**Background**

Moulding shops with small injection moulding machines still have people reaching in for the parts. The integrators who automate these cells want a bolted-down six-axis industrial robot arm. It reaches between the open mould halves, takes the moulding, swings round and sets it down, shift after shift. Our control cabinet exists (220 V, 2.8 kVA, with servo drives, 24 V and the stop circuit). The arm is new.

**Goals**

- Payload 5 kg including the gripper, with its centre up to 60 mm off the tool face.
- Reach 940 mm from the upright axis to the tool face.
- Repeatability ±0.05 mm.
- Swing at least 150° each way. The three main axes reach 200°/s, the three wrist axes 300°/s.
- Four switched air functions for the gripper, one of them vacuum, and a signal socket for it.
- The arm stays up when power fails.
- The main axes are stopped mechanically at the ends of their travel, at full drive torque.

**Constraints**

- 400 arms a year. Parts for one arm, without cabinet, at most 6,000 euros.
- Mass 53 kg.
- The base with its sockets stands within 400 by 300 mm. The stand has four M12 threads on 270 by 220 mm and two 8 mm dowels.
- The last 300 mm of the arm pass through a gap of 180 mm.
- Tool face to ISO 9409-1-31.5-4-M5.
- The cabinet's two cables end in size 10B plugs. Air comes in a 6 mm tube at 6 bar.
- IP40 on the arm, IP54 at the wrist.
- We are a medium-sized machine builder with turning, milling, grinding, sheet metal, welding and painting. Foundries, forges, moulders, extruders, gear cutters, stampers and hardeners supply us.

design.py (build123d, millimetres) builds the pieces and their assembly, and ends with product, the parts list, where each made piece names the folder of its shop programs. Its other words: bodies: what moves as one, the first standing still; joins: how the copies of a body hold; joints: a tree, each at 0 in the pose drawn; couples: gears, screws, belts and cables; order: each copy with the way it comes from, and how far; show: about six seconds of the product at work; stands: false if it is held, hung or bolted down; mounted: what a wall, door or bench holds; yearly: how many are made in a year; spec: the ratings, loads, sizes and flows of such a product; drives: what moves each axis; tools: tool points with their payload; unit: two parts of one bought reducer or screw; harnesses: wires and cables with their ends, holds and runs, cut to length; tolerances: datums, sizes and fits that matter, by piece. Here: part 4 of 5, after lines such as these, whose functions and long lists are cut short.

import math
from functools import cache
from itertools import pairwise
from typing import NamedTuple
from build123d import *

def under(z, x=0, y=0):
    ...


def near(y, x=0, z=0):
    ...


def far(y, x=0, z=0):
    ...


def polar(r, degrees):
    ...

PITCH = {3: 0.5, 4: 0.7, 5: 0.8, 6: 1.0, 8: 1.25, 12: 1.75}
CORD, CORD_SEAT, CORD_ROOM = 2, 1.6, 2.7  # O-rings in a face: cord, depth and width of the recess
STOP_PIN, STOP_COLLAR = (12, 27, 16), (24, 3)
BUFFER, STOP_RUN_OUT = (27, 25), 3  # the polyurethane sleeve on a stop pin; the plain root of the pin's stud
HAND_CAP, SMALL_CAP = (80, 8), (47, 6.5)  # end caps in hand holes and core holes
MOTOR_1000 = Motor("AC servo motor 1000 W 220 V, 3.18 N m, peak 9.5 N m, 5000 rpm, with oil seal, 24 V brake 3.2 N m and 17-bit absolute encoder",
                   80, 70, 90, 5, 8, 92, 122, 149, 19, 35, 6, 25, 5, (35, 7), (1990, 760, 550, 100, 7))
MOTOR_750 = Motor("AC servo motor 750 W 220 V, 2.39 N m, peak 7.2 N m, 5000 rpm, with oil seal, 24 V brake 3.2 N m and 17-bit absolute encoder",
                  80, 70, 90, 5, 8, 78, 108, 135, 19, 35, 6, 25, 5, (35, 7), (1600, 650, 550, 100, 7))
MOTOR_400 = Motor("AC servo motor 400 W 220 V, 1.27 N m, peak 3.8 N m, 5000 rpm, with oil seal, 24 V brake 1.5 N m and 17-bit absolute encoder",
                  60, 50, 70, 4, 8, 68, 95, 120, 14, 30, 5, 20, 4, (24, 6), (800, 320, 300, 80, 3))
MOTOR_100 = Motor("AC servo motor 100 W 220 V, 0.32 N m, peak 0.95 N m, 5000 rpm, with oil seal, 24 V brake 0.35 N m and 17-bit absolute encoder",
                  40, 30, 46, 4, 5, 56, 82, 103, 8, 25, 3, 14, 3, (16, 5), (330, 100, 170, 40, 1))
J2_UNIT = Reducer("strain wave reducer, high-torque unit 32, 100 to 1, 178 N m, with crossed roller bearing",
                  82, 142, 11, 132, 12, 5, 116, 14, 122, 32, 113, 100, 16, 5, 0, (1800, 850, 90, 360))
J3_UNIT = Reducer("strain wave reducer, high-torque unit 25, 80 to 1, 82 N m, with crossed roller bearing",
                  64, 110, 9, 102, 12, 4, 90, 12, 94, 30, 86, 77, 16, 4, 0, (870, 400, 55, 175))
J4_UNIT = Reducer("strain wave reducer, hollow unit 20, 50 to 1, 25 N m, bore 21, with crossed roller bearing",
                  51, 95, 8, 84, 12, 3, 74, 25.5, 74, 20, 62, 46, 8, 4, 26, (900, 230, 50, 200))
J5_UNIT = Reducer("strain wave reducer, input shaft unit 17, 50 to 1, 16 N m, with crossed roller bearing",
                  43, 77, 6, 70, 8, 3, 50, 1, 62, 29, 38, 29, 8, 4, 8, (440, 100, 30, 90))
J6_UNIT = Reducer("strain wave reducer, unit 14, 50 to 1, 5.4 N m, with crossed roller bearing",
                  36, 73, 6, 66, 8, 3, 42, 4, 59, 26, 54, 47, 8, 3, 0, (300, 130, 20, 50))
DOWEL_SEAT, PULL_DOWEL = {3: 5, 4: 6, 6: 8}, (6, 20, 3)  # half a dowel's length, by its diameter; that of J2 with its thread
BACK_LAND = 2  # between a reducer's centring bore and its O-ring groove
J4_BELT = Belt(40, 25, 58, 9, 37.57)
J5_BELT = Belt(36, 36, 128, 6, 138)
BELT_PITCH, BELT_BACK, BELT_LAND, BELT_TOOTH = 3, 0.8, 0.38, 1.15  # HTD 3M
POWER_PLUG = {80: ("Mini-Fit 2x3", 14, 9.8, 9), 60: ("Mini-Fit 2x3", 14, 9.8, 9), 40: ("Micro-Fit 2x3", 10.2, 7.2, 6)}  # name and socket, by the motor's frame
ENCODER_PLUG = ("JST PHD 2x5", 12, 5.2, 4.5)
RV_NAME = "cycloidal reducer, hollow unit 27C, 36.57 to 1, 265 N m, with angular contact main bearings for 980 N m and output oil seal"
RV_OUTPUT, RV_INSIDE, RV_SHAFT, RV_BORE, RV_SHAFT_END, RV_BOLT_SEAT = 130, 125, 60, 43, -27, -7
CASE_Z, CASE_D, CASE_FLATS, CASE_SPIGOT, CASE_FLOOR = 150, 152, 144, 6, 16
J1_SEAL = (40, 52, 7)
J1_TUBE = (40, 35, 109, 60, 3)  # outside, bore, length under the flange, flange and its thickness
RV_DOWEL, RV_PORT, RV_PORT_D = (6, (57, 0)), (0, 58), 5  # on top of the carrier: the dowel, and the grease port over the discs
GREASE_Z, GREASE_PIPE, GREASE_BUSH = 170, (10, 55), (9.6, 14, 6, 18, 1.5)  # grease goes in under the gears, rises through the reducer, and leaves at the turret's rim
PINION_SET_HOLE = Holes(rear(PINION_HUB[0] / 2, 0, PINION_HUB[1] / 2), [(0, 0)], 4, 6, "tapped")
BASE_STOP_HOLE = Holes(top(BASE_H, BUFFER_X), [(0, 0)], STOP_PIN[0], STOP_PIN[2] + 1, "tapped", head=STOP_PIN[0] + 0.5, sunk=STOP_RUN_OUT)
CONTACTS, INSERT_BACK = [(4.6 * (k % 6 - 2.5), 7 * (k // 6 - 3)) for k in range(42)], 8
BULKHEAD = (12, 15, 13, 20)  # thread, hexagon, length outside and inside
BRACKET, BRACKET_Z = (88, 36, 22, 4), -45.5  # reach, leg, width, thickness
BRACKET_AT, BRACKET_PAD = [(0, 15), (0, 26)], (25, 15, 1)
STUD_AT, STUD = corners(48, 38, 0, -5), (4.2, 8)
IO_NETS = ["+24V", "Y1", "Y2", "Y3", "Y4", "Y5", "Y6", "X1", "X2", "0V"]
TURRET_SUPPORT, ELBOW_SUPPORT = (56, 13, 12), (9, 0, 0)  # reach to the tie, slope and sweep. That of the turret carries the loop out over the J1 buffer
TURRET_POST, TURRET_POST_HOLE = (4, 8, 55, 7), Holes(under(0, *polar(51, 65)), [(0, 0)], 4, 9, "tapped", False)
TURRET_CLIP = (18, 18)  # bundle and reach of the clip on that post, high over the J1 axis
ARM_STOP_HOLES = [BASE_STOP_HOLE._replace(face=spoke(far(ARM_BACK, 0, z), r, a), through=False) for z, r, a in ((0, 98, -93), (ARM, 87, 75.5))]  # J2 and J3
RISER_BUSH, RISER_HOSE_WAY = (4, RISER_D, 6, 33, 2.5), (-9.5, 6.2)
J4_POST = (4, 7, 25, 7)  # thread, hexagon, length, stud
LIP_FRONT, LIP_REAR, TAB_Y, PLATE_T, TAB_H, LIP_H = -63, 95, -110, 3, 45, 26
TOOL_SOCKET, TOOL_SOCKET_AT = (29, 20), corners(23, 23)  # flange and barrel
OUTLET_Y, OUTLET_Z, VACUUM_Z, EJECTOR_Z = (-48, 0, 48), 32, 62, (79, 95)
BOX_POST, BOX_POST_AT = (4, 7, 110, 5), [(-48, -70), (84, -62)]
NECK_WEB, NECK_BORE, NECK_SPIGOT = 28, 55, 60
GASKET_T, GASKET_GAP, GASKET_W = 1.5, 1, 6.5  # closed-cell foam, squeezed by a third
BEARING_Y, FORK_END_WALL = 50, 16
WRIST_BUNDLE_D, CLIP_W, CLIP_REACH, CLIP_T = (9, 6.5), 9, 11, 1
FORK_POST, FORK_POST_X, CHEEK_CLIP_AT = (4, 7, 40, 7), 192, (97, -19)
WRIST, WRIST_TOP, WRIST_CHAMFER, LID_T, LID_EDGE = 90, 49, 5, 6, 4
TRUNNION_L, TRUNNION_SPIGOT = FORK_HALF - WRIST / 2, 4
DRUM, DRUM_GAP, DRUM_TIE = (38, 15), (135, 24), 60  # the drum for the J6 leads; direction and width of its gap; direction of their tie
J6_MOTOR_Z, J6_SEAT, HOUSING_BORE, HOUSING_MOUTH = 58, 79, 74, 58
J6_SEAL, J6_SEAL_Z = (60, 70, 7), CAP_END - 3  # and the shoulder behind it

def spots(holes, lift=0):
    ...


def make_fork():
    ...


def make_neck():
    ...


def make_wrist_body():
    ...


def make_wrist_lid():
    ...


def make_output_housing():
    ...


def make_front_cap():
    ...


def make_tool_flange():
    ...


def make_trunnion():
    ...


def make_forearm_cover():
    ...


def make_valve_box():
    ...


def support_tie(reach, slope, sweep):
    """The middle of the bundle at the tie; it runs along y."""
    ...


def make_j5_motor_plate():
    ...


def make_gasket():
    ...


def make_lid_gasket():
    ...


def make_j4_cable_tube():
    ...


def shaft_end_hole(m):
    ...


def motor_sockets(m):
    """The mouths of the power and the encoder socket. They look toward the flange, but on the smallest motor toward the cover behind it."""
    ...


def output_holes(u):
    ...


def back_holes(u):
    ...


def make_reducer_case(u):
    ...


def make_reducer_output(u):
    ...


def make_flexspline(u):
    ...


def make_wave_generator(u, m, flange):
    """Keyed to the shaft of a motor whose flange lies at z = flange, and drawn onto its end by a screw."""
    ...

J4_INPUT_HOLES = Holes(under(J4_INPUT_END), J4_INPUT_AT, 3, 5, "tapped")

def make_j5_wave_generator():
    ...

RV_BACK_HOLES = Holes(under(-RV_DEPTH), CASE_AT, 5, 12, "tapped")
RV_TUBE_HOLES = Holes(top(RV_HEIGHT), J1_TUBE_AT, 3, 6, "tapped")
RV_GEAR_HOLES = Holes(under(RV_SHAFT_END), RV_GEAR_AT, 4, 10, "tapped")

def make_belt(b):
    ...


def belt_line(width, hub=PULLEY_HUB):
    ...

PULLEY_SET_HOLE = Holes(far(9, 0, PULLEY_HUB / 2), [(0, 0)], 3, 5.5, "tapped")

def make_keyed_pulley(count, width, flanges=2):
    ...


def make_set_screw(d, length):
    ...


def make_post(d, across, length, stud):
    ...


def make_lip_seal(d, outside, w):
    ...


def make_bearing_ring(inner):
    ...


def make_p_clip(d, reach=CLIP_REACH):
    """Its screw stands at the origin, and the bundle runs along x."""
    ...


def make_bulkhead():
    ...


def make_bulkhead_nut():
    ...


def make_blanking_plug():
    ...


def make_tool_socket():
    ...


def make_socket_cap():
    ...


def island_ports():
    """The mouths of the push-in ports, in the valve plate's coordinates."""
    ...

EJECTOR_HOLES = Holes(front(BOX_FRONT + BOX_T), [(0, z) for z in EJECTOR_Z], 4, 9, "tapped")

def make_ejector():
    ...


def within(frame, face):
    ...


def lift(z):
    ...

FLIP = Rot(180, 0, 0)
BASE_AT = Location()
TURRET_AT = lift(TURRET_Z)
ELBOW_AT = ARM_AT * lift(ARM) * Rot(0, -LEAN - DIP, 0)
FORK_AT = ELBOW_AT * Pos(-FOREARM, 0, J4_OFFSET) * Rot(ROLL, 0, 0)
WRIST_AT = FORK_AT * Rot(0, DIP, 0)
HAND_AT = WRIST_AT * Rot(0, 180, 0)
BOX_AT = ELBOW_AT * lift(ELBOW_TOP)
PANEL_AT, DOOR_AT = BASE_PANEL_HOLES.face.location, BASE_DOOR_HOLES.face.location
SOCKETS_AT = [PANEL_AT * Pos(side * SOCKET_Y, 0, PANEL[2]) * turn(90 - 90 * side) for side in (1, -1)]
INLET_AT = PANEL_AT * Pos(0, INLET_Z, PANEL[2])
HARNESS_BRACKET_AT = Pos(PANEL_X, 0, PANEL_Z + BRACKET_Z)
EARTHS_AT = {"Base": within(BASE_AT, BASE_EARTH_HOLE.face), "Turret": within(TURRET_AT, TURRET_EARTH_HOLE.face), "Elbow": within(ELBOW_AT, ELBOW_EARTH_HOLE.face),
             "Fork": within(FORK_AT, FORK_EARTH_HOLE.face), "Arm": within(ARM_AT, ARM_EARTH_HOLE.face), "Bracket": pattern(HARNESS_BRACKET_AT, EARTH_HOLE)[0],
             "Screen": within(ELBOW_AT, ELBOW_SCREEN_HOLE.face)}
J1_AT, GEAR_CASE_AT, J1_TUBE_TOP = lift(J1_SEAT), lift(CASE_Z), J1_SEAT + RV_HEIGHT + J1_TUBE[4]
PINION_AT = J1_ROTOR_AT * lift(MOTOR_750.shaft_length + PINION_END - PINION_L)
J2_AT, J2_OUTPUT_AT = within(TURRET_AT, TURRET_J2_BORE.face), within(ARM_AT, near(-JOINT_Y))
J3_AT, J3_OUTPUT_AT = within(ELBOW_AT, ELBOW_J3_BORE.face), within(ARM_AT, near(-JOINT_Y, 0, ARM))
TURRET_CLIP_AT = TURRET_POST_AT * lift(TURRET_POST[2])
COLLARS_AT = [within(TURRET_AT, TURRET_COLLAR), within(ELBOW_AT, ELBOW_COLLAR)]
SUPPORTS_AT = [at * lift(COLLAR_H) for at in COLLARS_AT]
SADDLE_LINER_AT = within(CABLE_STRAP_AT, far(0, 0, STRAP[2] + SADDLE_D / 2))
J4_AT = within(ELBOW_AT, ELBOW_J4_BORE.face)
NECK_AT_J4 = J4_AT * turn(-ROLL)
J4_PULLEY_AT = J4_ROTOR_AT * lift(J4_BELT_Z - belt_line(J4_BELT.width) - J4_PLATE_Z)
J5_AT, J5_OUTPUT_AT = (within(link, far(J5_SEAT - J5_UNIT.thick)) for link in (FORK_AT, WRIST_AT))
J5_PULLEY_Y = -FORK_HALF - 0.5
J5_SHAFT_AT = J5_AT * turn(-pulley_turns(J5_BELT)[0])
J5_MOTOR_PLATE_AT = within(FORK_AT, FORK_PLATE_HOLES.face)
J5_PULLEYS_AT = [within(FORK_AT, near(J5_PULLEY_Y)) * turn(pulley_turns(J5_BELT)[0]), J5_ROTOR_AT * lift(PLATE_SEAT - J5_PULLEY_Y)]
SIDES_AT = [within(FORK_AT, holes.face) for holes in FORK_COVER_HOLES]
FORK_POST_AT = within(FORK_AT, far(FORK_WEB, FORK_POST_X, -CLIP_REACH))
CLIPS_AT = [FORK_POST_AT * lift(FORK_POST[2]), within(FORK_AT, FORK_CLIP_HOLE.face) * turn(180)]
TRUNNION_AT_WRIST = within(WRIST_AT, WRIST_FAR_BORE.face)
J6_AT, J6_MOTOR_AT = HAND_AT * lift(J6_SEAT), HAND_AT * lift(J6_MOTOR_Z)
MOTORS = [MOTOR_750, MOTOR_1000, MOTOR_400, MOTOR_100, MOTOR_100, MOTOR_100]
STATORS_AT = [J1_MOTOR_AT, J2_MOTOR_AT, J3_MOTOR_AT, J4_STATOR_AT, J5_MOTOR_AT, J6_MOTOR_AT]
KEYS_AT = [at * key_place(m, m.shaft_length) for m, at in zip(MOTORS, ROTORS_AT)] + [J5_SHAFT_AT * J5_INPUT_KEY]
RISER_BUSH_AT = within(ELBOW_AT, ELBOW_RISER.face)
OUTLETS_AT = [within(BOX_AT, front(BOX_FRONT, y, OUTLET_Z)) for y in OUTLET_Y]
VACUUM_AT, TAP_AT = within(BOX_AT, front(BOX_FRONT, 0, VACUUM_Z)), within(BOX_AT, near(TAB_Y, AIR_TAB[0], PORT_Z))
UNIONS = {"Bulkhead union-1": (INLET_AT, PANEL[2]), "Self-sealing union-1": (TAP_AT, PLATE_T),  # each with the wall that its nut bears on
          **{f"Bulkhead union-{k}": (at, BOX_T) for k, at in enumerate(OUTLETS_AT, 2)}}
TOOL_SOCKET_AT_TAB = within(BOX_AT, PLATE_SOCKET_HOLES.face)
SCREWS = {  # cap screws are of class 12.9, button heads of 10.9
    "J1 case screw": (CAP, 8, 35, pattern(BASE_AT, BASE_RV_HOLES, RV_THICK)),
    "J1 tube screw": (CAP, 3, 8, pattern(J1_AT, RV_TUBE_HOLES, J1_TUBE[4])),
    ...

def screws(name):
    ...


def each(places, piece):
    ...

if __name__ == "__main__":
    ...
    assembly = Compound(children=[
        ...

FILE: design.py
        *each([BOX_AT * Pos(*p, PLATE_T) for p in BOX_POST_AT], make_post(*BOX_POST)),  # Box post
        TOOL_SOCKET_AT_TAB * make_tool_socket(),  # Tool socket-1
        TOOL_SOCKET_AT_TAB * make_socket_cap(),  # Tool socket cap-1
        BOX_AT * make_valve_box(),  # Valve box-1
        BOX_AT * make_ejector(),  # Vacuum ejector-1
        *each([INLET_AT, *OUTLETS_AT, VACUUM_AT], make_bulkhead()),  # Bulkhead union
        TAP_AT * make_bulkhead(),  # Self-sealing union-1
        *each([at * lift(-wall) * FLIP for at, wall in UNIONS.values()], make_bulkhead_nut()),  # Bulkhead nut
        *each([at * lift(BULKHEAD[2]) for at in OUTLETS_AT], make_blanking_plug()),  # Blanking plug
        NECK_AT_J4 * make_neck(),  # Neck-1
        NECK_AT_J4 * lift(NECK_WEB) * make_j4_cable_tube(),  # J4 cable tube-1
        FORK_AT * make_fork(),  # Fork-1
        *each([at * lift((GASKET_GAP - GASKET_T) / 2) for at in SIDES_AT], make_gasket()),  # Cover gasket
        *each([at * lift(GASKET_GAP) for at in SIDES_AT], make_forearm_cover()),  # Forearm cover
        FORK_POST_AT * make_post(*FORK_POST),  # Fork post-1
        CLIPS_AT[0] * make_p_clip(WRIST_BUNDLE_D[0]),  # Fork clip-1
        CLIPS_AT[1] * make_p_clip(WRIST_BUNDLE_D[1]),  # Cheek clip-1
        J5_AT * make_reducer_case(J5_UNIT),  # J5 reducer case-1
        J5_OUTPUT_AT * make_reducer_output(J5_UNIT),  # J5 reducer output-1
        J5_OUTPUT_AT * make_flexspline(J5_UNIT),  # J5 flexspline-1
        J5_SHAFT_AT * make_j5_wave_generator(),  # J5 wave generator-1
        J5_MOTOR_PLATE_AT * make_j5_motor_plate(),  # J5 motor plate-1
        J5_PULLEYS_AT[0] * make_keyed_pulley(J5_BELT.driven, J5_BELT.width, 1),  # J5 input pulley-1
        J5_PULLEYS_AT[1] * make_keyed_pulley(J5_BELT.driver, J5_BELT.width),  # J5 motor pulley-1
        *each([within(at, PULLEY_SET_HOLE.face) for at in (J4_PULLEY_AT, *J5_PULLEYS_AT)], make_set_screw(3, 5)),  # Pulley set screw
        within(FORK_AT, near(J5_PULLEY_Y - belt_line(J5_BELT.width))) * make_belt(J5_BELT),  # J5 belt-1
        within(FORK_AT, far(BEARING_Y)) * make_bearing_ring(False),  # Wrist bearing outer ring-1
        within(FORK_AT, far(BEARING_Y)) * make_bearing_ring(True),  # Wrist bearing inner ring-1
        TRUNNION_AT_WRIST * make_trunnion(),  # Trunnion-1
        WRIST_AT * make_wrist_body(),  # Wrist body-1
        WRIST_AT * lift(WRIST_TOP + (GASKET_GAP - GASKET_T) / 2) * make_lid_gasket(),  # Lid gasket-1
        WRIST_AT * lift(WRIST_TOP) * make_wrist_lid(),  # Wrist lid-1
        HAND_AT * make_output_housing(),  # Output housing-1
        J6_AT * make_reducer_case(J6_UNIT),  # J6 reducer case-1
        J6_AT * make_reducer_output(J6_UNIT),  # J6 reducer output-1
        J6_AT * make_flexspline(J6_UNIT),  # J6 flexspline-1
        J6_AT * make_wave_generator(J6_UNIT, MOTOR_100, J6_MOTOR_Z - J6_SEAT),  # J6 wave generator-1
        HAND_AT * make_front_cap(),  # Front cap-1
        within(HAND_AT, under(J6_SEAL_Z)) * make_lip_seal(*J6_SEAL),  # J6 lip seal-1
        HAND_AT * make_tool_flange(),  # Tool flange-1
        *screws("J1 case screw"),  # J1 case screw
        *screws("J1 tube screw"),  # J1 tube screw
        *screws("J1 output screw"),  # J1 output screw

        *screws("Centre gear screw"),  # Centre gear screw
        *screws("Gear case screw"),  # Gear case screw
        *screws("Grease outlet screw"),  # Grease outlet screw
        *screws("J1 motor screw"),  # J1 motor screw
        *screws("J1 shaft screw"),  # J1 shaft screw
        *screws("Floor plate screw"),  # Floor plate screw
        *screws("Connector plate screw"),  # Connector plate screw
        *screws("Socket screw"),  # Socket screw
        *screws("Bracket screw"),  # Bracket screw
        *screws("Base earth screw"),  # Base earth screw
        *screws("Turret earth screw"),  # Turret earth screw
        *screws("Elbow earth screw"),  # Elbow earth screw
        *screws("Fork earth screw"),  # Fork earth screw
        *screws("Arm earth screw"),  # Arm earth screw
        *screws("Bracket earth screw"),  # Bracket earth screw
        *screws("Screen earth screw"),  # Screen earth screw
        *screws("Side plate screw"),  # Side plate screw
        *screws("Battery board screw"),  # Battery board screw
        *screws("J2 motor screw"),  # J2 motor screw
        *screws("J2 shaft screw"),  # J2 shaft screw
        *screws("J2 adapter screw"),  # J2 adapter screw
        *screws("J2 case screw"),  # J2 case screw
        *screws("J2 cover screw"),  # J2 cover screw
        *screws("Turret collar screw"),  # Turret collar screw
        *screws("Turret clip screw"),  # Turret clip screw
        *screws("Shoulder ring screw"),  # Shoulder ring screw
        *screws("Elbow ring screw"),  # Elbow ring screw
        *screws("Strap screw"),  # Strap screw
        *screws("Saddle screw"),  # Saddle screw
        *screws("J3 motor screw"),  # J3 motor screw
        *screws("J3 shaft screw"),  # J3 shaft screw
        *screws("J3 adapter screw"),  # J3 adapter screw
        *screws("J3 case screw"),  # J3 case screw
        *screws("J3 cover screw"),  # J3 cover screw
        *screws("Elbow collar screw"),  # Elbow collar screw
        *screws("Elbow cover screw"),  # Elbow cover screw
        *screws("Inspection plate screw"),  # Inspection plate screw
        *screws("J4 case screw"),  # J4 case screw
        *screws("J4 pulley screw"),  # J4 pulley screw
        *screws("J4 motor screw"),  # J4 motor screw
        *screws("J4 plate screw"),  # J4 plate screw
        *screws("J4 bracket screw"),  # J4 bracket screw
        *screws("Valve plate screw"),  # Valve plate screw
        *screws("Island screw"),  # Island screw
        *screws("Valve board screw"),  # Valve board screw
        *screws("Tool socket screw"),  # Tool socket screw
        *screws("Ejector screw"),  # Ejector screw
        *screws("Box side screw"),  # Box side screw
        *screws("Box roof screw"),  # Box roof screw
        *screws("Neck screw"),  # Neck screw
        *screws("J4 output screw"),  # J4 output screw
        *screws("J4 tube screw"),  # J4 tube screw
        *screws("J5 case screw"),  # J5 case screw
        *screws("J5 motor screw"),  # J5 motor screw
        *screws("J5 plate screw"),  # J5 plate screw
        *screws("Clip screw"),  # Clip screw
        *screws("Belt cover screw"),  # Belt cover screw
        *screws("Cable cover screw"),  # Cable cover screw
        *screws("J5 output screw"),  # J5 output screw
        *screws("Trunnion screw"),  # Trunnion screw
        *screws("Housing screw"),  # Housing screw
        *screws("Lid screw"),  # Lid screw
        *screws("J6 motor screw"),  # J6 motor screw
        *screws("J6 shaft screw"),  # J6 shaft screw
        *screws("J6 case screw"),  # J6 case screw
        *screws("Front cap screw"),  # Front cap screw
        *screws("Flange screw"),  # Flange screw
    ])


# Pieces

RED, BLACK = "#c21f3a paint", "#232326 paint"
CASTING, BILLET, SHEET = "aluminium A356", "aluminium 6061-T6", "steel DC01"  # the castings are ordered in the T6 temper
MADE = {
    "Base": (CASTING, BLACK), "Turret": (CASTING, RED), "Upper arm": (CASTING, RED), "Elbow housing": (CASTING, RED), "Fork": (CASTING, RED),
    "Neck": (BILLET, RED), "Wrist body": (BILLET, RED), "Wrist lid": (BILLET, RED), "Output housing": (BILLET, RED), "Front cap": (BILLET, RED),
    "Gear case": (BILLET, "aluminium"), "J2 motor adapter": (BILLET, "aluminium"), "J3 motor adapter": (BILLET, "aluminium"),
    "Centre gear": ("alloy steel 42CrMo4", "steel"), "Pinion": ("alloy steel 42CrMo4", "steel"), "Stop pin": ("alloy steel 42CrMo4", "blackened steel"),
    "J1 cable tube": ("steel C45", "bright steel"), "Trunnion": ("steel C45", "blackened steel"), "Tool flange": ("steel C45", "blackened steel"),
    "J1 tube liner": ("acetal (POM)", "white plastic"), "J4 cable tube": ("acetal (POM)", "white plastic"), "Cable collar": ("acetal (POM)", "#2b2b2e plastic"),
    "Connector plate": (SHEET, BLACK), "Side plate": (SHEET, BLACK), "Floor plate": (SHEET, BLACK), "Harness bracket": (SHEET, "zinc steel"), "Valve plate": (SHEET, BLACK),
    "Inspection plate": (SHEET, BLACK), "Valve box": ("aluminium 5052-H32", RED),
    "Cable strap": (SHEET, "blackened steel"), "Cable saddle": (SHEET, "blackened steel"), "J4 motor plate": (SHEET, "zinc steel"), "J5 motor plate": (SHEET, "zinc steel"),
    "Shoulder ring": ("steel C45", "blackened steel"), "Elbow ring": ("steel C45", "blackened steel"),
    "Forearm cover": ("ABS", "#2b2b31 plastic"), "Elbow cover": ("ABS", "#2b2b31 plastic"), "J2 motor cover": ("ABS", "#2b2b31 plastic"), "J3 motor cover": ("ABS", "#2b2b31 plastic"),
    "Cover gasket": ("foam", "black rubber"), "Lid gasket": ("foam", "black rubber"), "Battery board": ("FR4", "green plastic"), "Valve board": ("FR4", "green plastic"),
    "Turret cable support": (SHEET, "blackened steel"), "Elbow cable support": (SHEET, "blackened steel"),
}


def point(frame, x=0, y=0, z=0):
    return [round(v, 3) for v in (frame * Pos(x, y, z)).position]


def way(frame, x=0, y=0, z=1):
    return [round(v, 6) for v in (frame * Pos(x, y, z)).position - frame.position]


def tapped(*patterns):
    return [{"male": False, "d": h.d, "pitch": PITCH[h.d], "from": point(spot), "to": point(spot, z=-h.depth)} for h in patterns for spot in spots(h)]


def thread(male, d, pitch, z0, z1, frame=Location()):
    return [{"male": male, "d": d, "pitch": pitch, "from": point(frame, z=z0), "to": point(frame, z=z1)}]


def bought(name, material, finish, grams, threads=(), **more):
    return {"bought": name, "material": material, "finish": finish, "grams": grams, **({"threads": threads} if threads else {}), **more}


def motor_pieces(name, m):
    return {f"{name} stator": bought(m.name, "steel", BLACK, m.grams[0]), f"{name} rotor": bought(m.name, "steel", "bright steel", m.grams[1], tapped(shaft_end_hole(m))),
            f"{name} brake": bought(m.name, "steel", "grey steel", m.grams[2]), f"{name} encoder": bought(m.name, "PBT-GF30", "black plastic", m.grams[3]),
            f"{name} seal": bought(m.name, "rubber NBR", "black rubber", m.grams[4])}


def reducer_pieces(axis, u, case=(), cam=()):
    return {f"{axis} reducer case": bought(u.name, "alloy steel", "grey steel", u.grams[0], tapped(*case)),
            f"{axis} reducer output": bought(u.name, "bearing steel", "bright steel", u.grams[1], tapped(output_holes(u))),
            f"{axis} flexspline": bought(u.name, "alloy steel", "bright steel", u.grams[2]),
            f"{axis} wave generator": bought(u.name, "alloy steel", "bright steel", u.grams[3], tapped(*cam))}


def post_piece(d, across, length, stud):
    return bought(f"hexagon standoff M{d} x {length}, male and female", "steel", "zinc steel", round(0.32 * length), thread(True, d, PITCH[d], 0, -stud) + thread(False, d, PITCH[d], length, length - 2.5 * d))


def belt_piece(b, grams):
    return bought(f"timing belt HTD 3M, 3 mm pitch, {b.width} wide, endless, {b.teeth * BELT_PITCH} long, {b.teeth} teeth", "rubber", "black rubber", grams, flexible=True)


def seal_piece(size, grams):
    return bought("radial shaft seal {} x {} x {} NBR".format(*size), "rubber NBR", "black rubber", grams)


def key_piece(m, grams):
    return bought(f"parallel key DIN 6885 A {m.key} x {m.key} x {m.key_length}", "steel C45", "bright steel", grams)


def o_ring_piece(d):
    return {"bought": f"ORING {d}x{CORD}"}


def locking(screw):
    """Liquid thread lock would crack the ABS covers and insulate a screw in the earth path, which has its serrated washer."""
    return "" if "earth" in screw or "outlet" in screw or screw == "Bracket screw" else " with nylon locking patch" if "cover" in screw else " with thread lock"


HEAVY_SOCKET = "heavy-duty bulkhead socket, size 10B, 42 crimp contacts 10 A 250 V, with locking lever and coding pins"
WRIST_BEARING = "ball bearing 6811-2RS, 55 x 72 x 9"
ROUND_SOCKET = "circular flange socket, size 20, 6 poles, with screw cap"
PIECES = {
    **{name: {"folder": name.lower().replace(" ", "_"), "material": material, "finish": finish} for name, (material, finish) in MADE.items()},
    **motor_pieces("Motor 1000 W", MOTOR_1000), **motor_pieces("Motor 750 W", MOTOR_750), **motor_pieces("Motor 400 W", MOTOR_400), **motor_pieces("Motor 100 W", MOTOR_100),
    "J1 reducer case": bought(RV_NAME, "alloy steel", "grey steel", 3100, tapped(RV_BACK_HOLES)),
    "J1 reducer output": bought(RV_NAME, "alloy steel", "bright steel", 4100, tapped(RV_TUBE_HOLES)),
    "J1 reducer input": bought(RV_NAME, "alloy steel", "bright steel", 720, tapped(RV_GEAR_HOLES)),
    "J1 reducer seal": bought(RV_NAME, "rubber NBR", "black rubber", 50),
    **reducer_pieces("J2", J2_UNIT, [back_holes(J2_UNIT)]), **reducer_pieces("J3", J3_UNIT, [back_holes(J3_UNIT)]),
    **reducer_pieces("J4", J4_UNIT, [back_holes(J4_UNIT)], [J4_INPUT_HOLES]), **reducer_pieces("J5", J5_UNIT), **reducer_pieces("J6", J6_UNIT),
    "J4 hollow pulley": bought("timing pulley HTD 3M, 40 teeth, 9 mm belt, one flange, bore 21, face mounted", "aluminium 6061", "aluminium", 26),
    "J4 motor pulley": bought("timing pulley HTD 3M, 25 teeth, 9 mm belt, bore 8, keyway", "aluminium 6061", "aluminium", 15, tapped(PULLEY_SET_HOLE)),
    "J5 input pulley": bought("timing pulley HTD 3M, 36 teeth, 6 mm belt, one flange, bore 8, keyway", "aluminium 6061", "aluminium", 23, tapped(PULLEY_SET_HOLE)),
    "J5 motor pulley": bought("timing pulley HTD 3M, 36 teeth, 6 mm belt, bore 8, keyway", "aluminium 6061", "aluminium", 24, tapped(PULLEY_SET_HOLE)),
    "J4 belt": belt_piece(J4_BELT, 3.5), "J5 belt": belt_piece(J5_BELT, 5),
    "Key 6x6": key_piece(MOTOR_750, 6.7), "Key 5x5": key_piece(MOTOR_400, 3.7), "Key 3x3": key_piece(MOTOR_100, 0.9),
    "Wrist bearing outer ring": bought(WRIST_BEARING, "bearing steel", "bright steel", 45), "Wrist bearing inner ring": bought(WRIST_BEARING, "bearing steel", "bright steel", 38),
    "J1 lip seal": seal_piece(J1_SEAL, 11), "J6 lip seal": seal_piece(J6_SEAL, 18),
    "Gear case O-ring": o_ring_piece(RV_INSIDE), "Large motor O-ring": o_ring_piece(MOTOR_750.pilot - 2 * CORD), "J3 motor O-ring": o_ring_piece(MOTOR_400.pilot - 2 * CORD),
    "J1 tube O-ring": o_ring_piece(J1_TUBE[0]), "Grease port O-ring": o_ring_piece(RV_PORT_D), "Outlet sealing ring": bought("sealing ring DIN 7603 A 6 x 10", "copper", "copper", 0.4),
    "J6 motor O-ring": o_ring_piece(MOTOR_100.pilot - 2 * CORD),
    "J2 adapter O-ring": o_ring_piece(J2_UNIT.spline + 2 * BACK_LAND), "J3 adapter O-ring": o_ring_piece(J3_UNIT.spline + 2 * BACK_LAND),
    **{name: bought("rubber-covered end cap {} x {}".format(*size), "rubber NBR", "black rubber", grams) for name, size, grams in (("Sealing cap", HAND_CAP, 38), ("Small sealing cap", SMALL_CAP, 13))},
    **{f"Dowel {d}x{2 * seat}": bought(f"locating pin {d} m6 x {2 * seat}, diamond head", "steel", "bright steel", round(0.011 * seat * d ** 2, 1)) for d, seat in DOWEL_SEAT.items()},
    "Pull dowel": bought("locating pin {} m6 x {}, diamond head with M{} draw thread".format(*PULL_DOWEL), "steel", "bright steel", 3.2),
    "Collar grommet": bought("split cable grommet with two lips, for a bore of 28 and a bundle of 21 to 23", "rubber NBR", "black rubber", 7),
    "Grease pipe grommet": bought("grommet for a bore of 14 and a pipe of 10", "rubber NBR", "black rubber", 1),
    "Saddle liner": bought("slit rubber clamp insert 24 x 21, 20 long", "rubber EPDM", "light grey rubber", 2.8),
    "Riser grommet": bought("split cable grommet for a bore of 30", "rubber NBR", "black rubber", 7),
    "Chafe pad": bought("self-adhesive rubber pad 25 x 15 x 1", "rubber EPDM", "black rubber", 0.5),
    "Earth lock washer": bought("serrated lock washer DIN 6798 A 4.3", "spring steel", "zinc steel", 0.1),
    "Grease nipple": bought("grease nipple DIN 71412 A M6", "steel", "zinc steel", 3, thread(True, 6, 1, 0, -5.5)),
    "Grease pipe": bought(f"grease nipple extension M6 x {GREASE_PIPE[1]}", "steel", "zinc steel", 31, thread(True, 6, 1, 0, -7) + thread(False, 6, 1, GREASE_PIPE[1], GREASE_PIPE[1] - 7)),
    "Stop buffer": bought("polyurethane buffer sleeve {} x {}, 90 Shore A, for a pin of 12".format(*BUFFER), "TPU", "#c9a227 plastic", 14),
    "Turret post": post_piece(*TURRET_POST), "J4 post": post_piece(*J4_POST), "Box post": post_piece(*BOX_POST), "Fork post": post_piece(*FORK_POST),
    "Clinch standoff": {"bought": f"STANDOFF M3x{STUD[1]}"}, "Clinch nut": {"bought": "CLINCH M4"},
    **{name: bought(f"P-clip, nylon, for a bundle of {d}", "PA6", "black plastic", 0.5) for name, d in zip(("Turret clip", "Fork clip", "Cheek clip"), (TURRET_CLIP[0], *WRIST_BUNDLE_D))},
    "Socket housing": bought(HEAVY_SOCKET, "aluminium A380", "#38383c paint", 110), "Socket insert": bought(HEAVY_SOCKET, "PC", "grey plastic", 70),
    "Tool socket": bought(ROUND_SOCKET, "zinc", "chrome", 28, thread(True, TOOL_SOCKET[1], 1, 3, 12)),
    "Tool socket cap": bought(ROUND_SOCKET, "PA6", "black plastic", 5, thread(False, TOOL_SOCKET[1], 1, 5, 12)),
    "Valve island": bought("valve island, four 3/2 solenoid valves 24 V 1 W, push-in ports 6 mm", "aluminium 6061", "aluminium", 480),
    "Vacuum ejector": bought("vacuum ejector with silencer, nozzle 1 mm", "aluminium 6061", "aluminium", 55, tapped(EJECTOR_HOLES) + thread(False, BULKHEAD[0], 1, 0, -BULKHEAD[3] - 1, EJECTOR_HOLES.face.location * Pos(0, VACUUM_Z))),
    "Bulkhead union": bought("push-in bulkhead union 6 mm, M12 x 1", "brass", "nickel", 20, thread(True, BULKHEAD[0], 1, 0, -BULKHEAD[3])),
    "Self-sealing union": bought("self-sealing push-in bulkhead union 6 mm, M12 x 1", "brass", "nickel", 22, thread(True, BULKHEAD[0], 1, 0, -BULKHEAD[3])),
    "Bulkhead nut": bought("panel nut M12 x 1", "brass", "nickel", 3, thread(False, BULKHEAD[0], 1, 0, 4)),
    "Blanking plug": bought("push-in blanking plug 6 mm", "PA6", "black plastic", 1),
    "Pinion set screw": {"bought": "ISO4026 M4x5 with thread lock"}, "Pulley set screw": {"bought": "ISO4026 M3x5 with thread lock"},
    **{name: {"bought": f"{standard} M{d}x{length}" + locking(name), "finish": "nickel"} for name, (standard, d, length, _) in SCREWS.items()},
}
PIECES["Valve box"]["inside"] = "#c9c9c4 paint"
PIECES["Stop pin"]["threads"] = thread(True, STOP_PIN[0], PITCH[STOP_PIN[0]], -STOP_RUN_OUT, -STOP_PIN[2])
PIECES["Base"]["threads"], PIECES["Upper arm"]["threads"] = tapped(BASE_STOP_HOLE), tapped(*ARM_STOP_HOLES)


def copies(*names):
    """All copies of a screw, the first of any other piece, or the copy or group that is named."""
    return [copy for n in names for copy in ([n] if n[0] == "@" or n[-2] == "-" else [f"{n}-{k + 1}" for k in range(len(SCREWS[n][3]) if n in SCREWS else 1)])]


def numbered(name, first, last):
    return [f"{name}-{k}" for k in range(first, last + 1)]


def motor(axis, *parts):
    watts, k = [(750, 1), (1000, 1), (400, 1), (100, 1), (100, 2), (100, 3)][axis - 1]
    return [f"Motor {watts} W {part}-{k}" for part in parts or ("stator", "brake", "encoder", "seal")]


BODIES = {
    "base": copies("Base"),
    "turret": copies("Turret", "J1 reducer output", "J1 output screw", "J1 cable tube", "J1 tube O-ring", "J1 tube screw", "J1 tube liner", *motor(2), "Large motor O-ring-2", "J2 motor adapter", "J2 adapter O-ring",
                     "J2 motor screw", "J2 adapter screw", "J2 reducer case", "J2 case screw", "J2 motor cover", "J2 cover screw", "Cable collar-1", "Turret collar screw",
                     "Turret post", "Turret clip", "Turret clip screw", "Turret earth screw", "Earth lock washer-2", "Collar grommet-1", "Turret cable support", "Sealing cap-2", "Dowel 6x16", "Grease port O-ring", "Outlet sealing ring", "Grease outlet screw"),
    "upper arm": copies("Upper arm", "J2 reducer output", "J2 flexspline", "J3 reducer output", "J3 flexspline", "Shoulder ring", "Shoulder ring screw", "Elbow ring", "Elbow ring screw",
                        "Pull dowel", "Dowel 4x12-1", *numbered("Stop pin", 2, 3), *numbered("Stop buffer", 2, 3), *numbered("Small sealing cap", 1, 2),
                        "Cable strap", "Strap screw", "Cable saddle", "Saddle liner", "Saddle screw", "Arm earth screw", "Earth lock washer-5"),
    "elbow": copies("Elbow housing", *motor(3), "J3 motor O-ring", "J3 motor adapter", "J3 adapter O-ring", "J3 motor screw", "J3 adapter screw", "J3 reducer case", "J3 case screw",
                    "J3 motor cover", "J3 cover screw", "Cable collar-2", "Elbow collar screw", "Elbow cover", "Elbow cover screw", "Elbow earth screw", "Earth lock washer-3",
                    "J4 reducer case", "J4 case screw", *numbered("J4 post", 1, 3), "J4 motor plate", "J4 plate screw", *motor(4), "J4 motor screw",
                    "Harness bracket-2", "Chafe pad-2", "J4 bracket screw", "Screen earth screw", "Earth lock washer-7", "Collar grommet-2", "Elbow cable support", "Inspection plate", "Inspection plate screw",
                    "Valve plate", "Valve plate screw", "Riser grommet", "Valve island", "Island screw", "Valve board", "Valve board screw", *numbered("Clinch standoff", 5, 8), *numbered("Box post", 1, 2),
                    "Tool socket", "Tool socket cap", "Tool socket screw", "Valve box", "Box side screw", "Box roof screw", "Vacuum ejector", "Ejector screw",
                    "Self-sealing union", *numbered("Bulkhead union", 2, 5), *numbered("Bulkhead nut", 2, 5), *numbered("Blanking plug", 1, 3), *numbered("Clinch nut", 1, 5), "J4 belt"),
    "forearm": copies("Fork", "Neck", "Neck screw", "J4 reducer output", "J4 flexspline", "J4 output screw", "J4 cable tube", "J4 tube screw", "Sealing cap",
                      *numbered("Cover gasket", 1, 2), *numbered("Forearm cover", 1, 2), "Belt cover screw", "Cable cover screw", "Fork post", "Fork clip", "Cheek clip", "Clip screw",
                      "J5 reducer case", "J5 case screw", "J5 motor plate", "J5 plate screw", *motor(5), "J5 motor screw", "J5 belt", "Wrist bearing outer ring",
                      "Fork earth screw", "Earth lock washer-4", *numbered("Dowel 4x12", 2, 3)),
    "wrist": copies("Wrist body", "Wrist lid", "Lid gasket", "Lid screw", "J5 reducer output", "J5 flexspline", "J5 output screw", "Trunnion", "Trunnion screw", "Wrist bearing inner ring",
                    "Output housing", "Housing screw", *motor(6), "J6 motor O-ring", "J6 motor screw", "J6 reducer case", "J6 case screw", "Front cap", "Front cap screw", "J6 lip seal", "Dowel 3x10-1"),
    "flange": copies("Tool flange", "Flange screw", "J6 reducer output", "J6 flexspline", "Dowel 3x10-2"),
    "J1 input": copies("J1 reducer input", "Centre gear", "Centre gear screw"),
    "J1 rotor": copies(*motor(1, "rotor"), "Key 6x6-1", "Pinion", "J1 shaft screw", "Pinion set screw"),
    "J2 rotor": copies(*motor(2, "rotor"), "Key 6x6-2", "J2 wave generator", "J2 shaft screw"),
    "J3 rotor": copies(*motor(3, "rotor"), "Key 5x5-1", "J3 wave generator", "J3 shaft screw"),
    "J4 input": copies("J4 wave generator", "J4 hollow pulley", "J4 pulley screw"),
    "J4 rotor": copies(*motor(4, "rotor"), "Key 3x3-1", "J4 motor pulley", "Pulley set screw-1"),
    "J5 input": copies("J5 wave generator", "Key 3x3-4", "J5 input pulley-1", "Pulley set screw-2"),
    "J5 rotor": copies(*motor(5, "rotor"), "Key 3x3-2", "J5 motor pulley-1", "Pulley set screw-3"),
    "J6 rotor": copies(*motor(6, "rotor"), "Key 3x3-3", "J6 wave generator", "J6 shaft screw"),
}


# Order of assembly

def put(frame, travel, *names):
    """A step that comes in along the z axis of a frame; with a negative travel, from below."""
    return {"put": copies(*names), "from": way(frame, z=math.copysign(1, travel)), "travel": abs(travel)}


def screw_in(*names, past=25):
    return [put(SCREWS[name][3][0], SCREWS[name][2] + past, name) for name in names]


def group(name, first, *steps):
    return {"group": name, "steps": [{"put": copies(*first)}, *steps]}


def whole_motor(axis):
    return motor(axis) + motor(axis, "rotor")


def reducer(axis):
    return [f"J{axis} reducer case", f"J{axis} reducer output", f"J{axis} flexspline"]


def main_drive(axis, at, key, o_ring):
    j = f"J{axis}"
    return group(f"{j} drive", whole_motor(axis), put(KEYS_AT[axis - 1], 60, key), put(at, 60, o_ring), put(at, 60, f"{j} motor adapter"), *screw_in(f"{j} motor screw"),
                 put(at, 50, f"{j} wave generator"), *screw_in(f"{j} shaft screw"), put(at, 50, f"{j} adapter O-ring"), put(at, 60, *reducer(axis)), *screw_in(f"{j} adapter screw", past=MOTORS[axis - 1].length))


def keyed_pulley(key_at, key, at, pulley, set_screw):
    return [put(key_at, 50, key), put(at, 30, pulley), put(within(at, PULLEY_SET_HOLE.face), 40, set_screw)]


def unions(*names):
    return [step for name in names for step in (put(UNIONS[name][0], 40, name), put(UNIONS[name][0], -30, f"Bulkhead nut-{list(UNIONS).index(name) + 1}"))]


def earth_points(*links):
    return [step for link in links for step in (put(EARTHS_AT[link], 50, f"Earth lock washer-{list(EARTHS_AT).index(link) + 1}"), *screw_in(f"{link} earth screw"))]


def lay_belt(name):
    return {"put": copies(name), "in_place": "wound"}  # an endless belt is hung on the motor's pulley first, and slides onto the open end of the driven one


NEAR, FAR = near(0).location, far(0).location
ORDER = [
    {"put": ["Base-1"]},
    put(BASE_AT, 100, "J1 reducer case", "J1 reducer output", "J1 reducer input", "J1 reducer seal"), *screw_in("J1 case screw"),
    put(BASE_AT, 20, "J1 tube O-ring"), put(BASE_AT, 130, "J1 cable tube"), *screw_in("J1 tube screw"), put(BASE_AT, 130, "J1 tube liner"),
    put(BASE_AT, 30, "Dowel 6x16", "Grease port O-ring"), put(BASE_AT, 40, "Stop pin-1"), put(BASE_AT, 40, "Stop buffer-1"),
    put(BASE_AT, 60, "Turret"), *screw_in("J1 output screw"), put(FAR, 20, "Outlet sealing ring"), *screw_in("Grease outlet screw"),
    put(BASE_AT, -200, "Centre gear"), *screw_in("Centre gear screw"),
    group("gear case", ["Gear case"], put(BASE_AT, 50, "J1 lip seal"), put(BASE_AT, 20, "Gear case O-ring")),
    put(BASE_AT, -210, "@gear case"), *screw_in("Gear case screw"), put(FAR, 20, "Grease pipe grommet"), put(FAR, 70, "Grease pipe"), put(FAR, 20, "Grease nipple"),
    group("J1 motor", whole_motor(1), put(BASE_AT, 50, "Large motor O-ring-1"), put(KEYS_AT[0], 60, "Key 6x6-1"), put(BASE_AT, 40, "Pinion"), *screw_in("J1 shaft screw"),
          put(within(PINION_AT, PINION_SET_HOLE.face), 40, "Pinion set screw")),
    put(BASE_AT, -200, "@J1 motor"), *screw_in("J1 motor screw"),  # J1 is built through the foot, in a turn-over fixture
    main_drive(2, J2_AT, "Key 6x6-2", "Large motor O-ring-2"), put(NEAR, 230, "@J2 drive"), *screw_in("J2 case screw"), put(FAR, 170, "Turret post"),
    group("upper arm", ["Upper arm"], put(FAR, 50, "Pull dowel", "Dowel 4x12-1"),  # pressed in on the bench, with an anvil under each ring seat
          put(FAR, 30, *numbered("Stop pin", 2, 3), *numbered("Small sealing cap", 1, 2)), put(FAR, 40, *numbered("Stop buffer", 2, 3))),
    put(NEAR, 90, "@upper arm"), put(NEAR, 30, "Shoulder ring"), *screw_in("Shoulder ring screw"),
    main_drive(3, J3_AT, "Key 5x5-1", "J3 motor O-ring"),
    group("J4 reducer", reducer(4) + ["J4 wave generator"], put(J4_AT, -20, "J4 hollow pulley"), *screw_in("J4 pulley screw"), put(J4_AT, -40, *numbered("J4 post", 1, 3))),
    group("J4 motor", whole_motor(4), put(J4_AT, 40, "J4 motor plate"), *screw_in("J4 motor screw"), put(J4_AT, -110, "Harness bracket-2"), *screw_in("J4 bracket screw"), put(J4_AT, -50, "Chafe pad-2"),
          *keyed_pulley(KEYS_AT[3], "Key 3x3-1", J4_PULLEY_AT, "J4 motor pulley", "Pulley set screw-1"), lay_belt("J4 belt")),
    group("elbow", ["Elbow housing"], put(NEAR, 160, "@J3 drive"), *screw_in("J3 case screw"), put(J4_AT, 70, "@J4 reducer"), *screw_in("J4 case screw"),
          put(J4_AT, -140, "@J4 motor"), *screw_in("J4 plate screw"), put(FAR, 20, "Inspection plate"), *screw_in("Inspection plate screw")),
    put(FAR, 60, "@elbow"), put(NEAR, 30, "Elbow ring"), *screw_in("Elbow ring screw"),
    group("neck", ["Neck"], put(J4_AT, -40, "Dowel 4x12-2"), put(J4_AT, 20, "Dowel 4x12-3")),
    put(J4_AT, 40, "@neck"), *screw_in("J4 output screw"), put(J4_AT, 170, "J4 cable tube"), *screw_in("J4 tube screw"),
    put(J4_AT, 40, "Fork"), *screw_in("Neck screw"), put(J4_AT, 160, "Sealing cap-1"),  # in service a key reaches these screws under the cable cover, and fork and wrist come off as one
    group("wrist body", ["Wrist body"], put(J5_AT, -30, "Dowel 3x10-1")), put(J4_AT, 130, "@wrist body"),
    group("J5 reducer", reducer(5) + ["J5 wave generator"], *keyed_pulley(KEYS_AT[6], "Key 3x3-4", J5_PULLEYS_AT[0], "J5 input pulley-1", "Pulley set screw-2")),
    put(SIDES_AT[0], 50, "@J5 reducer"), *screw_in("J5 case screw", "J5 output screw"),
    group("trunnion", ["Trunnion"], put(SIDES_AT[0], 30, "Wrist bearing inner ring", "Wrist bearing outer ring")),
    put(SIDES_AT[1], 40, "@trunnion"), *screw_in("Trunnion screw"),
    group("J5 motor", whole_motor(5), put(SIDES_AT[0], 40, "J5 motor plate"), *screw_in("J5 motor screw"), *keyed_pulley(KEYS_AT[4], "Key 3x3-2", J5_PULLEYS_AT[1], "J5 motor pulley-1", "Pulley set screw-3")),
    group("front cap", ["Front cap"], put(HAND_AT, -30, "J6 lip seal")),
    group("tool flange", ["Tool flange"], put(HAND_AT, -20, "Dowel 3x10-2")),
    group("J6 drive", whole_motor(6), put(KEYS_AT[5], 40, "Key 3x3-3"), put(HAND_AT, 40, "J6 motor O-ring"), put(HAND_AT, 60, "Output housing"), *screw_in("J6 motor screw"),
          put(HAND_AT, 50, "J6 wave generator"), *screw_in("J6 shaft screw"), put(HAND_AT, 40, *reducer(6)), *screw_in("J6 case screw"),
          put(HAND_AT, 30, "@front cap"), *screw_in("Front cap screw"), put(HAND_AT, 30, "@tool flange"), *screw_in("Flange screw")),
    put(HAND_AT, 110, "@J6 drive"), *screw_in("Housing screw"), put(SIDES_AT[1], 120, "Fork post"),
    group("valve plate", ["Valve plate"], put(BOX_AT, -20, *numbered("Clinch standoff", 5, 8), *numbered("Clinch nut", 1, 2)), put(NEAR, 10, *numbered("Clinch nut", 3, 5)),
          *unions("Self-sealing union-1"), put(NEAR, 30, "Tool socket", "Tool socket cap"), *screw_in("Tool socket screw"),
          put(BOX_AT, 60, "Valve island"), *screw_in("Island screw"), put(BOX_AT, 70, "Valve board"), *screw_in("Valve board screw"), put(BOX_AT, 80, *numbered("Box post", 1, 2))),
    put(BOX_AT, 30, "@valve plate"), *screw_in("Valve plate screw"),
    put(NEAR, 80, *numbered("Cable collar", 1, 2)),
    group("connector plate", ["Connector plate"], put(PANEL_AT, 30, "Socket housing-1", "Socket insert-1"), put(PANEL_AT, 50, "Socket housing-2", "Socket insert-2"), *screw_in("Socket screw"),
          *unions("Bulkhead union-1"), put(PANEL_AT, -30, "Harness bracket-1"), put(PANEL_AT, 40, *numbered("Earth lock washer", 8, 9)), *screw_in("Bracket screw"),
          put(BASE_AT, 20, "Chafe pad-1"), *earth_points("Bracket")),
    put(PANEL_AT, 100, "@connector plate"), *screw_in("Connector plate screw"),
    put(NEAR, 30, *numbered("Collar grommet", 1, 2)), put(NEAR, 80, "Turret cable support", "Elbow cable support"), *screw_in("Turret collar screw", "Elbow collar screw"),
    put(BOX_AT, 120, "Riser grommet"), put(SIDES_AT[1], 80, "Fork clip", "Cheek clip"), *screw_in("Clip screw"),
    {"put": ["Turret clip-1"], "path": [[0, 2, 0], [32, 0, -57], [0, 110, 0]]}, *screw_in("Turret clip screw", past=130),
    *earth_points("Base", "Turret", "Arm", "Elbow", "Screen", "Fork"),
    put(NEAR, 20, "Cable strap"), *screw_in("Strap screw"), put(NEAR, 40, "Saddle liner"), put(NEAR, 40, "Cable saddle"), *screw_in("Saddle screw"),
    put(BASE_AT, -20, "Floor plate"), *screw_in("Floor plate screw"), put(FAR, 80, "Sealing cap-2"),
    put(SIDES_AT[0], 130, "@J5 motor"), lay_belt("J5 belt"), *screw_in("J5 plate screw"),
    group("side plate", ["Side plate"], put(NEAR, 20, *numbered("Clinch standoff", 1, 4)), put(FAR, 20, "Battery board"), *screw_in("Battery board screw")),
    put(NEAR, 80, "@side plate"), *screw_in("Side plate screw"),
    group("valve box", ["Valve box"], put(BOX_AT, -120, "Vacuum ejector"), *screw_in("Ejector screw"), put(VACUUM_AT, 40, "Bulkhead union-5"),
          *unions(*numbered("Bulkhead union", 2, 4)), put(VACUUM_AT, 30, *numbered("Blanking plug", 1, 3))),
    put(BOX_AT, 130, "@valve box"), *screw_in("Box side screw", "Box roof screw"),
    put(WRIST_AT, 30, "Lid gasket"), put(WRIST_AT, 30, "Wrist lid"), *screw_in("Lid screw"),
    put(SIDES_AT[0], 40, "Cover gasket-1"), put(SIDES_AT[0], 40, "Forearm cover-1"), *screw_in("Belt cover screw"),
    put(SIDES_AT[1], 40, "Cover gasket-2"), put(SIDES_AT[1], 40, "Forearm cover-2"), *screw_in("Cable cover screw"),
    put(J4_AT, -70, "Elbow cover"), *screw_in("Elbow cover screw"),
    put(FAR, 60, "J3 motor cover"), *screw_in("J3 cover screw"), put(FAR, 80, "J2 motor cover"), *screw_in("J2 cover screw"),
]


# Wiring. The cabinet is left out, and its cables end at the two sockets of the base.
# Supply: 220 V, 2.8 kVA. A safety relay drops the drives' contactor and the brake rail when the pendant's, cabinet's or gate's two-channel stop opens.
# Motors: six cabinet drives, 220 V; J1 4 A (peak 12), J2 5.3 A (10.5), J3 2.6 A (7.8), J4 to J6 1 A (3); U, V, W and PE by the power socket.
# Brakes: 24 V rail, 2.5 A, one output on each drive; 0.5, 0.5, 0.3 and three times 0.25 A; by the power socket.
# Outside the castings J3 to J6 each have a sheathed, screened motor cable and a sheathed brake cable. Inside them the cores run on without
# their jackets, so that they twist freely in J1. The screens are earthed at both ends: by a pin of the power socket, and on the elbow housing.
# Encoders: 5 V, 0.1 A and RS-485 from each drive, by the signal socket; 3.6 V from the battery board keeps their turn counts.
# Each of the three is a screened twisted pair. The screens meet at the encoder's FG pins, and reach the drive's earth by a pin of the signal socket.
# Valves and tool: 24 V rail, fused 0.75 A on the valve board; outputs Y1 to Y6 and inputs X1 and X2 by the signal socket, in two screened cables.
# Earth: base, connector plate and upper arm each have a PE wire from the power socket; the plate's ends on its bracket, whose serrated washers bite through
# the powder coat. The PE cores of J2, J3 and J5 loop through twin-wire ring lugs on turret, elbow housing and fork; the wrist is earthed through the J6 motor.
# Air: 6 bar, from the base's union to the valve island. Three valves feed the plugged outlets and one the ejector; the side tap shuts when its tube is drawn.
# Both harnesses are finished and tested on the bench, and threaded plugs first: the arm's from the base's rear window, the forearm's from the fork.
# They meet at four plug pairs behind the elbow cover. They twist along the axes of J1 and J4, loop past J2 and J3, and wind on a drum at J5.
# Each outside loop is clamped in the saddle and tied to a steel support at its collar, whose grommet grips the sleeve; the turret's holds the loop over the J1 buffer.

CORE, FINE_CORE = "0.75 mm2 PTFE", "0.34 mm2 PTFE"
PHASES = {MOTOR_1000: ("AWG18", 5.3, 0.5), MOTOR_750: ("AWG18", 4, 0.5), MOTOR_400: (CORE, 2.6, 0.3), MOTOR_100: (CORE, 1, 0.25)}  # wire, motor and brake current
MOTOR_CABLE = {"kind": "4x0.75 PTFE screened robot cable 600 V", "d": 6}
BRAKE_CABLE = {"kind": "2x0.34 PTFE robot cable 600 V", "d": 3.8}
IO_CABLE = {"kind": "5x0.14 PTFE screened robot cable 600 V", "d": 4.4}
JACKET_IN = 16  # the jackets end this far behind the seats of the collars
EARTH_LOOPS = {"m2": ["turret earth.1"], "m3": ["elbow earth.1"], "m5": ["fork earth.1"]}
PARTINGS = {"power5": ("Micro-Fit 2x3", 98), "signal5": ("DF11 2x5", 112), "signal6": ("DF11 2x6", 126), "power6": ("Micro-Fit 2x4", 140)}  # plug, and height in the elbow housing
PARTING_AT = (55, -30)
COLOURS = ["red", "brown", "orange", "yellow", "green", "violet", "grey", "white", "pink", "blue"]
IO_CORES = [(pin, net, colour, 0.7 if "V" in net else 0.1) for pin, (net, colour) in enumerate(zip(IO_NETS, COLOURS), 1)]


def end(on, by, frame, **more):
    return {"on": on, "by": by, "at": point(frame), "out": way(frame), "row": way(frame, 1, 0, 0), **more}


def contacts(on, by, frame, places, **more):
    return end(on, by, frame, pins={str(k + 1): point(frame, *p) for k, p in enumerate(places)}, **more)


def hold(frame, at, along, **by):
    return {**by, "at": point(frame, *at), "along": way(frame, *Vector(along).normalized())}


def run(cover, *via):
    return {"via": list(via), "cover": cover}


def union_end(name):
    return end(name, "fitting", UNIONS[name][0] * lift(-BULKHEAD[3]) * FLIP)


def earth_lug(link, degrees):
    at = EARTHS_AT[link]
    return {"on": f"{link} earth screw-1", "by": "ring M4", "at": point(at), "out": way(at, *polar(1, degrees), 0), "row": way(at)}


def island_end(port):
    return end("Valve island-1", "fitting", within(BOX_AT, island_ports()[port]))


def hose(start, finish):
    return {"kind": "PU hose 6x4 white", "d": 6, "from": start, "to": finish}

def axis_ends(*axes):
    return {f"{name}{n}": end(motor(n, "encoder")[0], plug[0], within(STATORS_AT[n - 1], mouth))
            for n in axes for name, plug, mouth in zip("me", (POWER_PLUG[MOTORS[n - 1].frame], ENCODER_PLUG), motor_sockets(MOTORS[n - 1]))}


def parting_ends(other, side):
    return {name: {"by": plug, "at": point(ELBOW_AT, *PARTING_AT, z), "out": way(ELBOW_AT, side, 0, 0), "row": way(ELBOW_AT, *Y), "body": "elbow", "mates": f"{other}.{name}"}
            for name, (plug, z) in PARTINGS.items()}


def jacket_end(collar, body):
    return {"by": "strip", "at": point(collar, z=-JACKET_IN), "along": way(collar), "body": body}


def motor_cores(n, phase=None):
    size, amps, brake = PHASES[MOTORS[n - 1]]
    return [*[(f"{name}{n}", phase or size, colour, amps) for name, colour in zip("UVW", ("red", "white", "black"))], ("PE", size, "green-yellow", 0),
            (f"BRAKE{n}+", FINE_CORE, "yellow", brake), (f"BRAKE{n}-", FINE_CORE, "blue", brake)]


def core_pin(n, at, k):
    """The axes take six places each on the power socket and at the jackets' ends; elsewhere each has a plug of its own."""
    return str(k if at[-1] == str(n) else 6 * (n - 1) + k)


def motor_wires(n, source, to, phase=None):
    stops = lambda net, k: [f"{source}.{core_pin(n, source, k)}", *(EARTH_LOOPS.get(to, []) if net == "PE" else []), f"{to}.{core_pin(n, to, k)}"]
    return [[net, a, b, f"{wire} 600 V flex {colour}", load] for k, (net, wire, colour, load) in enumerate(motor_cores(n, phase), 1) for a, b in pairwise(stops(net, k))]


def motor_cables(n):
    cores = [[net, *[core_pin(n, "jackets", k)] * 2, colour, load] for k, (net, _, colour, load) in enumerate(motor_cores(n), 1)]
    span = {"from": "turret jackets", "to": "elbow jackets"}
    return [{**MOTOR_CABLE, **span, "cores": [*cores[:4], ["PE", "screens", "screens", "screen", 0]]}, {**BRAKE_CABLE, **span, "cores": cores[4:]}]


def io_cable(half):
    cores = [[net, str(30 + pin), f"io{pin}", colour, amps] for pin, net, colour, amps in IO_CORES[5 * half:5 * half + 5]]
    return {**IO_CABLE, "from": "signal", "to": "elbow jackets", "cores": [*cores, ["PE", str(41 + half), "screens", "screen", 0]]}


def encoder_pairs(n, to, source=None):
    """Supply, data and battery, each as two cores and a screen; from the base, unless they start at a plug with the encoder's pins."""
    cell, screen = 2 * n + 6 * (n > 3), 5 * n
    pairs = [("signal", (screen - 4, screen - 3, screen), (f"5V_{n}", f"0V_{n}"), ("red", "black"), 0.1),
             ("signal", (screen - 2, screen - 1, screen), (f"DATA{n}+", f"DATA{n}-"), ("blue", "white"), 0.02),
             ("battery", (cell - 1, cell, 6 + n), (f"VBAT{(n + 2) // 3}", "GND"), ("orange", "brown"), 0.001)]
    return [{"kind": "2x0.08 screened robot cable", "d": 2.2, "from": source or start, "to": to,
             "cores": [[net, str(far_pin if source else pin), str(far_pin), colour, amps * (net != "FG")] for far_pin, (pin, net, colour) in enumerate(zip(pins, (*nets, "FG"), (*colours, "screen")), 3 * k + 1)]}
            for k, (start, pins, nets, colours, amps) in enumerate(pairs)]


def drum_point(r, degrees, z):
    return point(TRUNNION_AT_WRIST, *polar(r, DRUM_TIE + degrees), TRUNNION_L + z)


AXES, X, Y, Z = range(1, 7), (1, 0, 0), (0, 1, 0), (0, 0, 1)
ARM_HARNESS = {
    "name": "Arm", "after": "Cable collar-1",
    "ends": {
        "power": contacts("Socket insert-1", "ferrule", SOCKETS_AT[0] * lift(-INSERT_BACK) * FLIP, CONTACTS, keyed="coding pins, left"),
        "signal": contacts("Socket insert-2", "ferrule", SOCKETS_AT[1] * lift(-INSERT_BACK) * FLIP, CONTACTS, keyed="coding pins, right"),
        "base earth": earth_lug("Base", 180), "bracket earth": earth_lug("Bracket", 180), "turret earth": earth_lug("Turret", -35), "arm earth": earth_lug("Arm", 90), "elbow earth": earth_lug("Elbow", -130),
        "turret jackets": jacket_end(COLLARS_AT[0], "turret"), "elbow jackets": jacket_end(COLLARS_AT[1], "elbow"), "screen earth": earth_lug("Screen", 160),
        "air": union_end("Bulkhead union-1"), "supply": island_end("supply"),
        "battery": {"board": "Battery board-1", "ref": "J1"}, "io": {"board": "Valve board-1", "ref": "J1"},
        **axis_ends(1, 2, 3, 4), **parting_ends("Forearm", -1),
    },
    "holds": {
        "bracket": hold(HARNESS_BRACKET_AT, (10 - BRACKET[0], 0, BRACKET[3] + BRACKET_PAD[2] + 11), X, tie="Harness bracket-1", after="@connector plate"),
        **{name: hold(COLLARS_AT[k], (0, 0, 0), Z, by=f"Collar grommet-{k + 1}", after="Collar grommet-1") for k, name in enumerate(("turret", "elbow"))},
        **{f"{name} tie": hold(at * support_tie(*size), (0, 0, 0), Y, tie=f"{name.title()} cable support-1", after="Elbow collar screw-1")
           for name, at, size in zip(("turret", "elbow"), SUPPORTS_AT, (TURRET_SUPPORT, ELBOW_SUPPORT))},
        "saddle": hold(SADDLE_LINER_AT, (0, 0, 0), Z, by="Saddle liner-1", after="Cable saddle-1"),
        "riser": hold(RISER_BUSH_AT, (0, 0, -2), Z, by="Riser grommet-1", after="Riser grommet-1"),
        "air riser": hold(RISER_BUSH_AT, (RISER_HOSE_WAY[0], 0, -2), Z, by="Riser grommet-1", after="Riser grommet-1"),
        "clip": hold(TURRET_CLIP_AT, (0, -TURRET_CLIP[1], TURRET_CLIP[0] / 2 + CLIP_T), X, by="Turret clip-1", after="Turret clip-1"),
        "b1": hold(BASE_AT, (-15, 50, 96), X), "b2": hold(TURRET_AT, (-22, 52, 186), Y),
        "b3": hold(ELBOW_AT, (4, -2, 56), (0, 1, -1)), "b4": hold(ELBOW_AT, (50, 26, 147), X),
    },
    "runs": [
        run("ties", "power", 95, "bracket"), run("ties", "signal", 95, "bracket"), ["bracket earth", 85, "bracket"], ["bracket", 140, "base earth"],
        ["air", 150, [135, 0, 132], [132, 0, 112], [148, 0, 95], [138, 0, 75], "bracket"],
        run("braid", "battery", 150, [132, -45, 45], [145, -20, 38], [140, -18, 62], "bracket"),
        run("braid", "bracket", 145, [50, 30, 70], "b1"), ["b1", 85, "m1"], ["b1", 85, "e1"],
        run("braid", "bracket", 520, [68, -14, 62], [48, -50, 52], [12, -60, 64], [2, -28, 104], [0, 0, CASE_Z], [0, 0, J1_TUBE_TOP], "clip", 205, [-8, 2, 430], [2, -30, 402], [18, -18, 368], [16, -10, 338], "turret jackets"),
        run("braid", "clip", 56, "b2"), ["b2", 49, "m2"], ["b2", 68, "e2"], ["b2", 120, "turret earth"],
        run("white sleeve", "turret jackets", JACKET_IN, "turret", 73.5, "turret tie", 465,
            [30, -172, 298], [20, -212, 290], [-18, -235, 305], [-45, -235, 350], [-52, -215, 405], [-38, -190, 456], [-16, -164, 498], [12, -143, 538], "saddle"),
        ["saddle", 44, "arm earth"],
        run("white sleeve", "saddle", 460, [85, -136, 608], [138, -138, 632], [182, -150, 675], [186, -185, 728], [145, -205, 780], [100, -165, 824],
            "elbow tie", 22, "elbow", JACKET_IN, "elbow jackets"),
        run("braid", "elbow jackets", 85, point(ELBOW_AT, 12, -20, 95), "b3"), ["b3", 70, "m3"], ["b3", 80, "e3"], ["b3", 105, "elbow earth"], ["b3", 85, "screen earth"],
        run("braid", "elbow jackets", 98, point(ELBOW_AT, 18, -5, 143), "b4"), ["b4", 70, point(ELBOW_AT, 86, 26, 133), "m4"], ["b4", 75, point(ELBOW_AT, 86, 26, 133), "e4"],
        ["elbow jackets", 98, "air riser", 78, point(BOX_AT, -19, 22, 30), point(BOX_AT, -6, 30, 52), "supply"],
        run("braid", "elbow jackets", 90, point(ELBOW_AT, -3, 3, 146), "riser", 148, point(BOX_AT, -25, 55, 62), "io"),
        *[["elbow jackets", 55, name] for name in PARTINGS],
    ],
    "wires": [
        *[wire for n in AXES for wire in motor_wires(n, "power", f"m{n}" if n < 3 else "turret jackets")],
        *[wire for n in AXES[2:] for wire in motor_wires(n, "elbow jackets", f"m{n}" if n < 5 else f"power{n}")],
        *[["PE", a, b, f"{CORE} 600 V flex green-yellow"] for a, b in (("power.37", "arm earth.1"), ("power.38", "turret jackets.screens"), ("elbow jackets.screens", "screen earth.1"))],
        *[["PE", f"power.{pin}", f"{lug} earth.1", "1.5 mm2 green-yellow"] for pin, lug in ((41, "bracket"), (42, "base"))],
        *[[net, f"elbow jackets.io{pin}", f"io.{pin}", f"0.14 mm2 PTFE 600 V flex {colour}", amps] for pin, net, colour, amps in IO_CORES],
    ],
    "cables": [*[cable for n in AXES[2:] for cable in motor_cables(n)], io_cable(0), io_cable(1),
               *[pair for n in AXES for pair in encoder_pairs(n, f"e{n}" if n < 5 else f"signal{n}")], hose("air", "supply")],
}
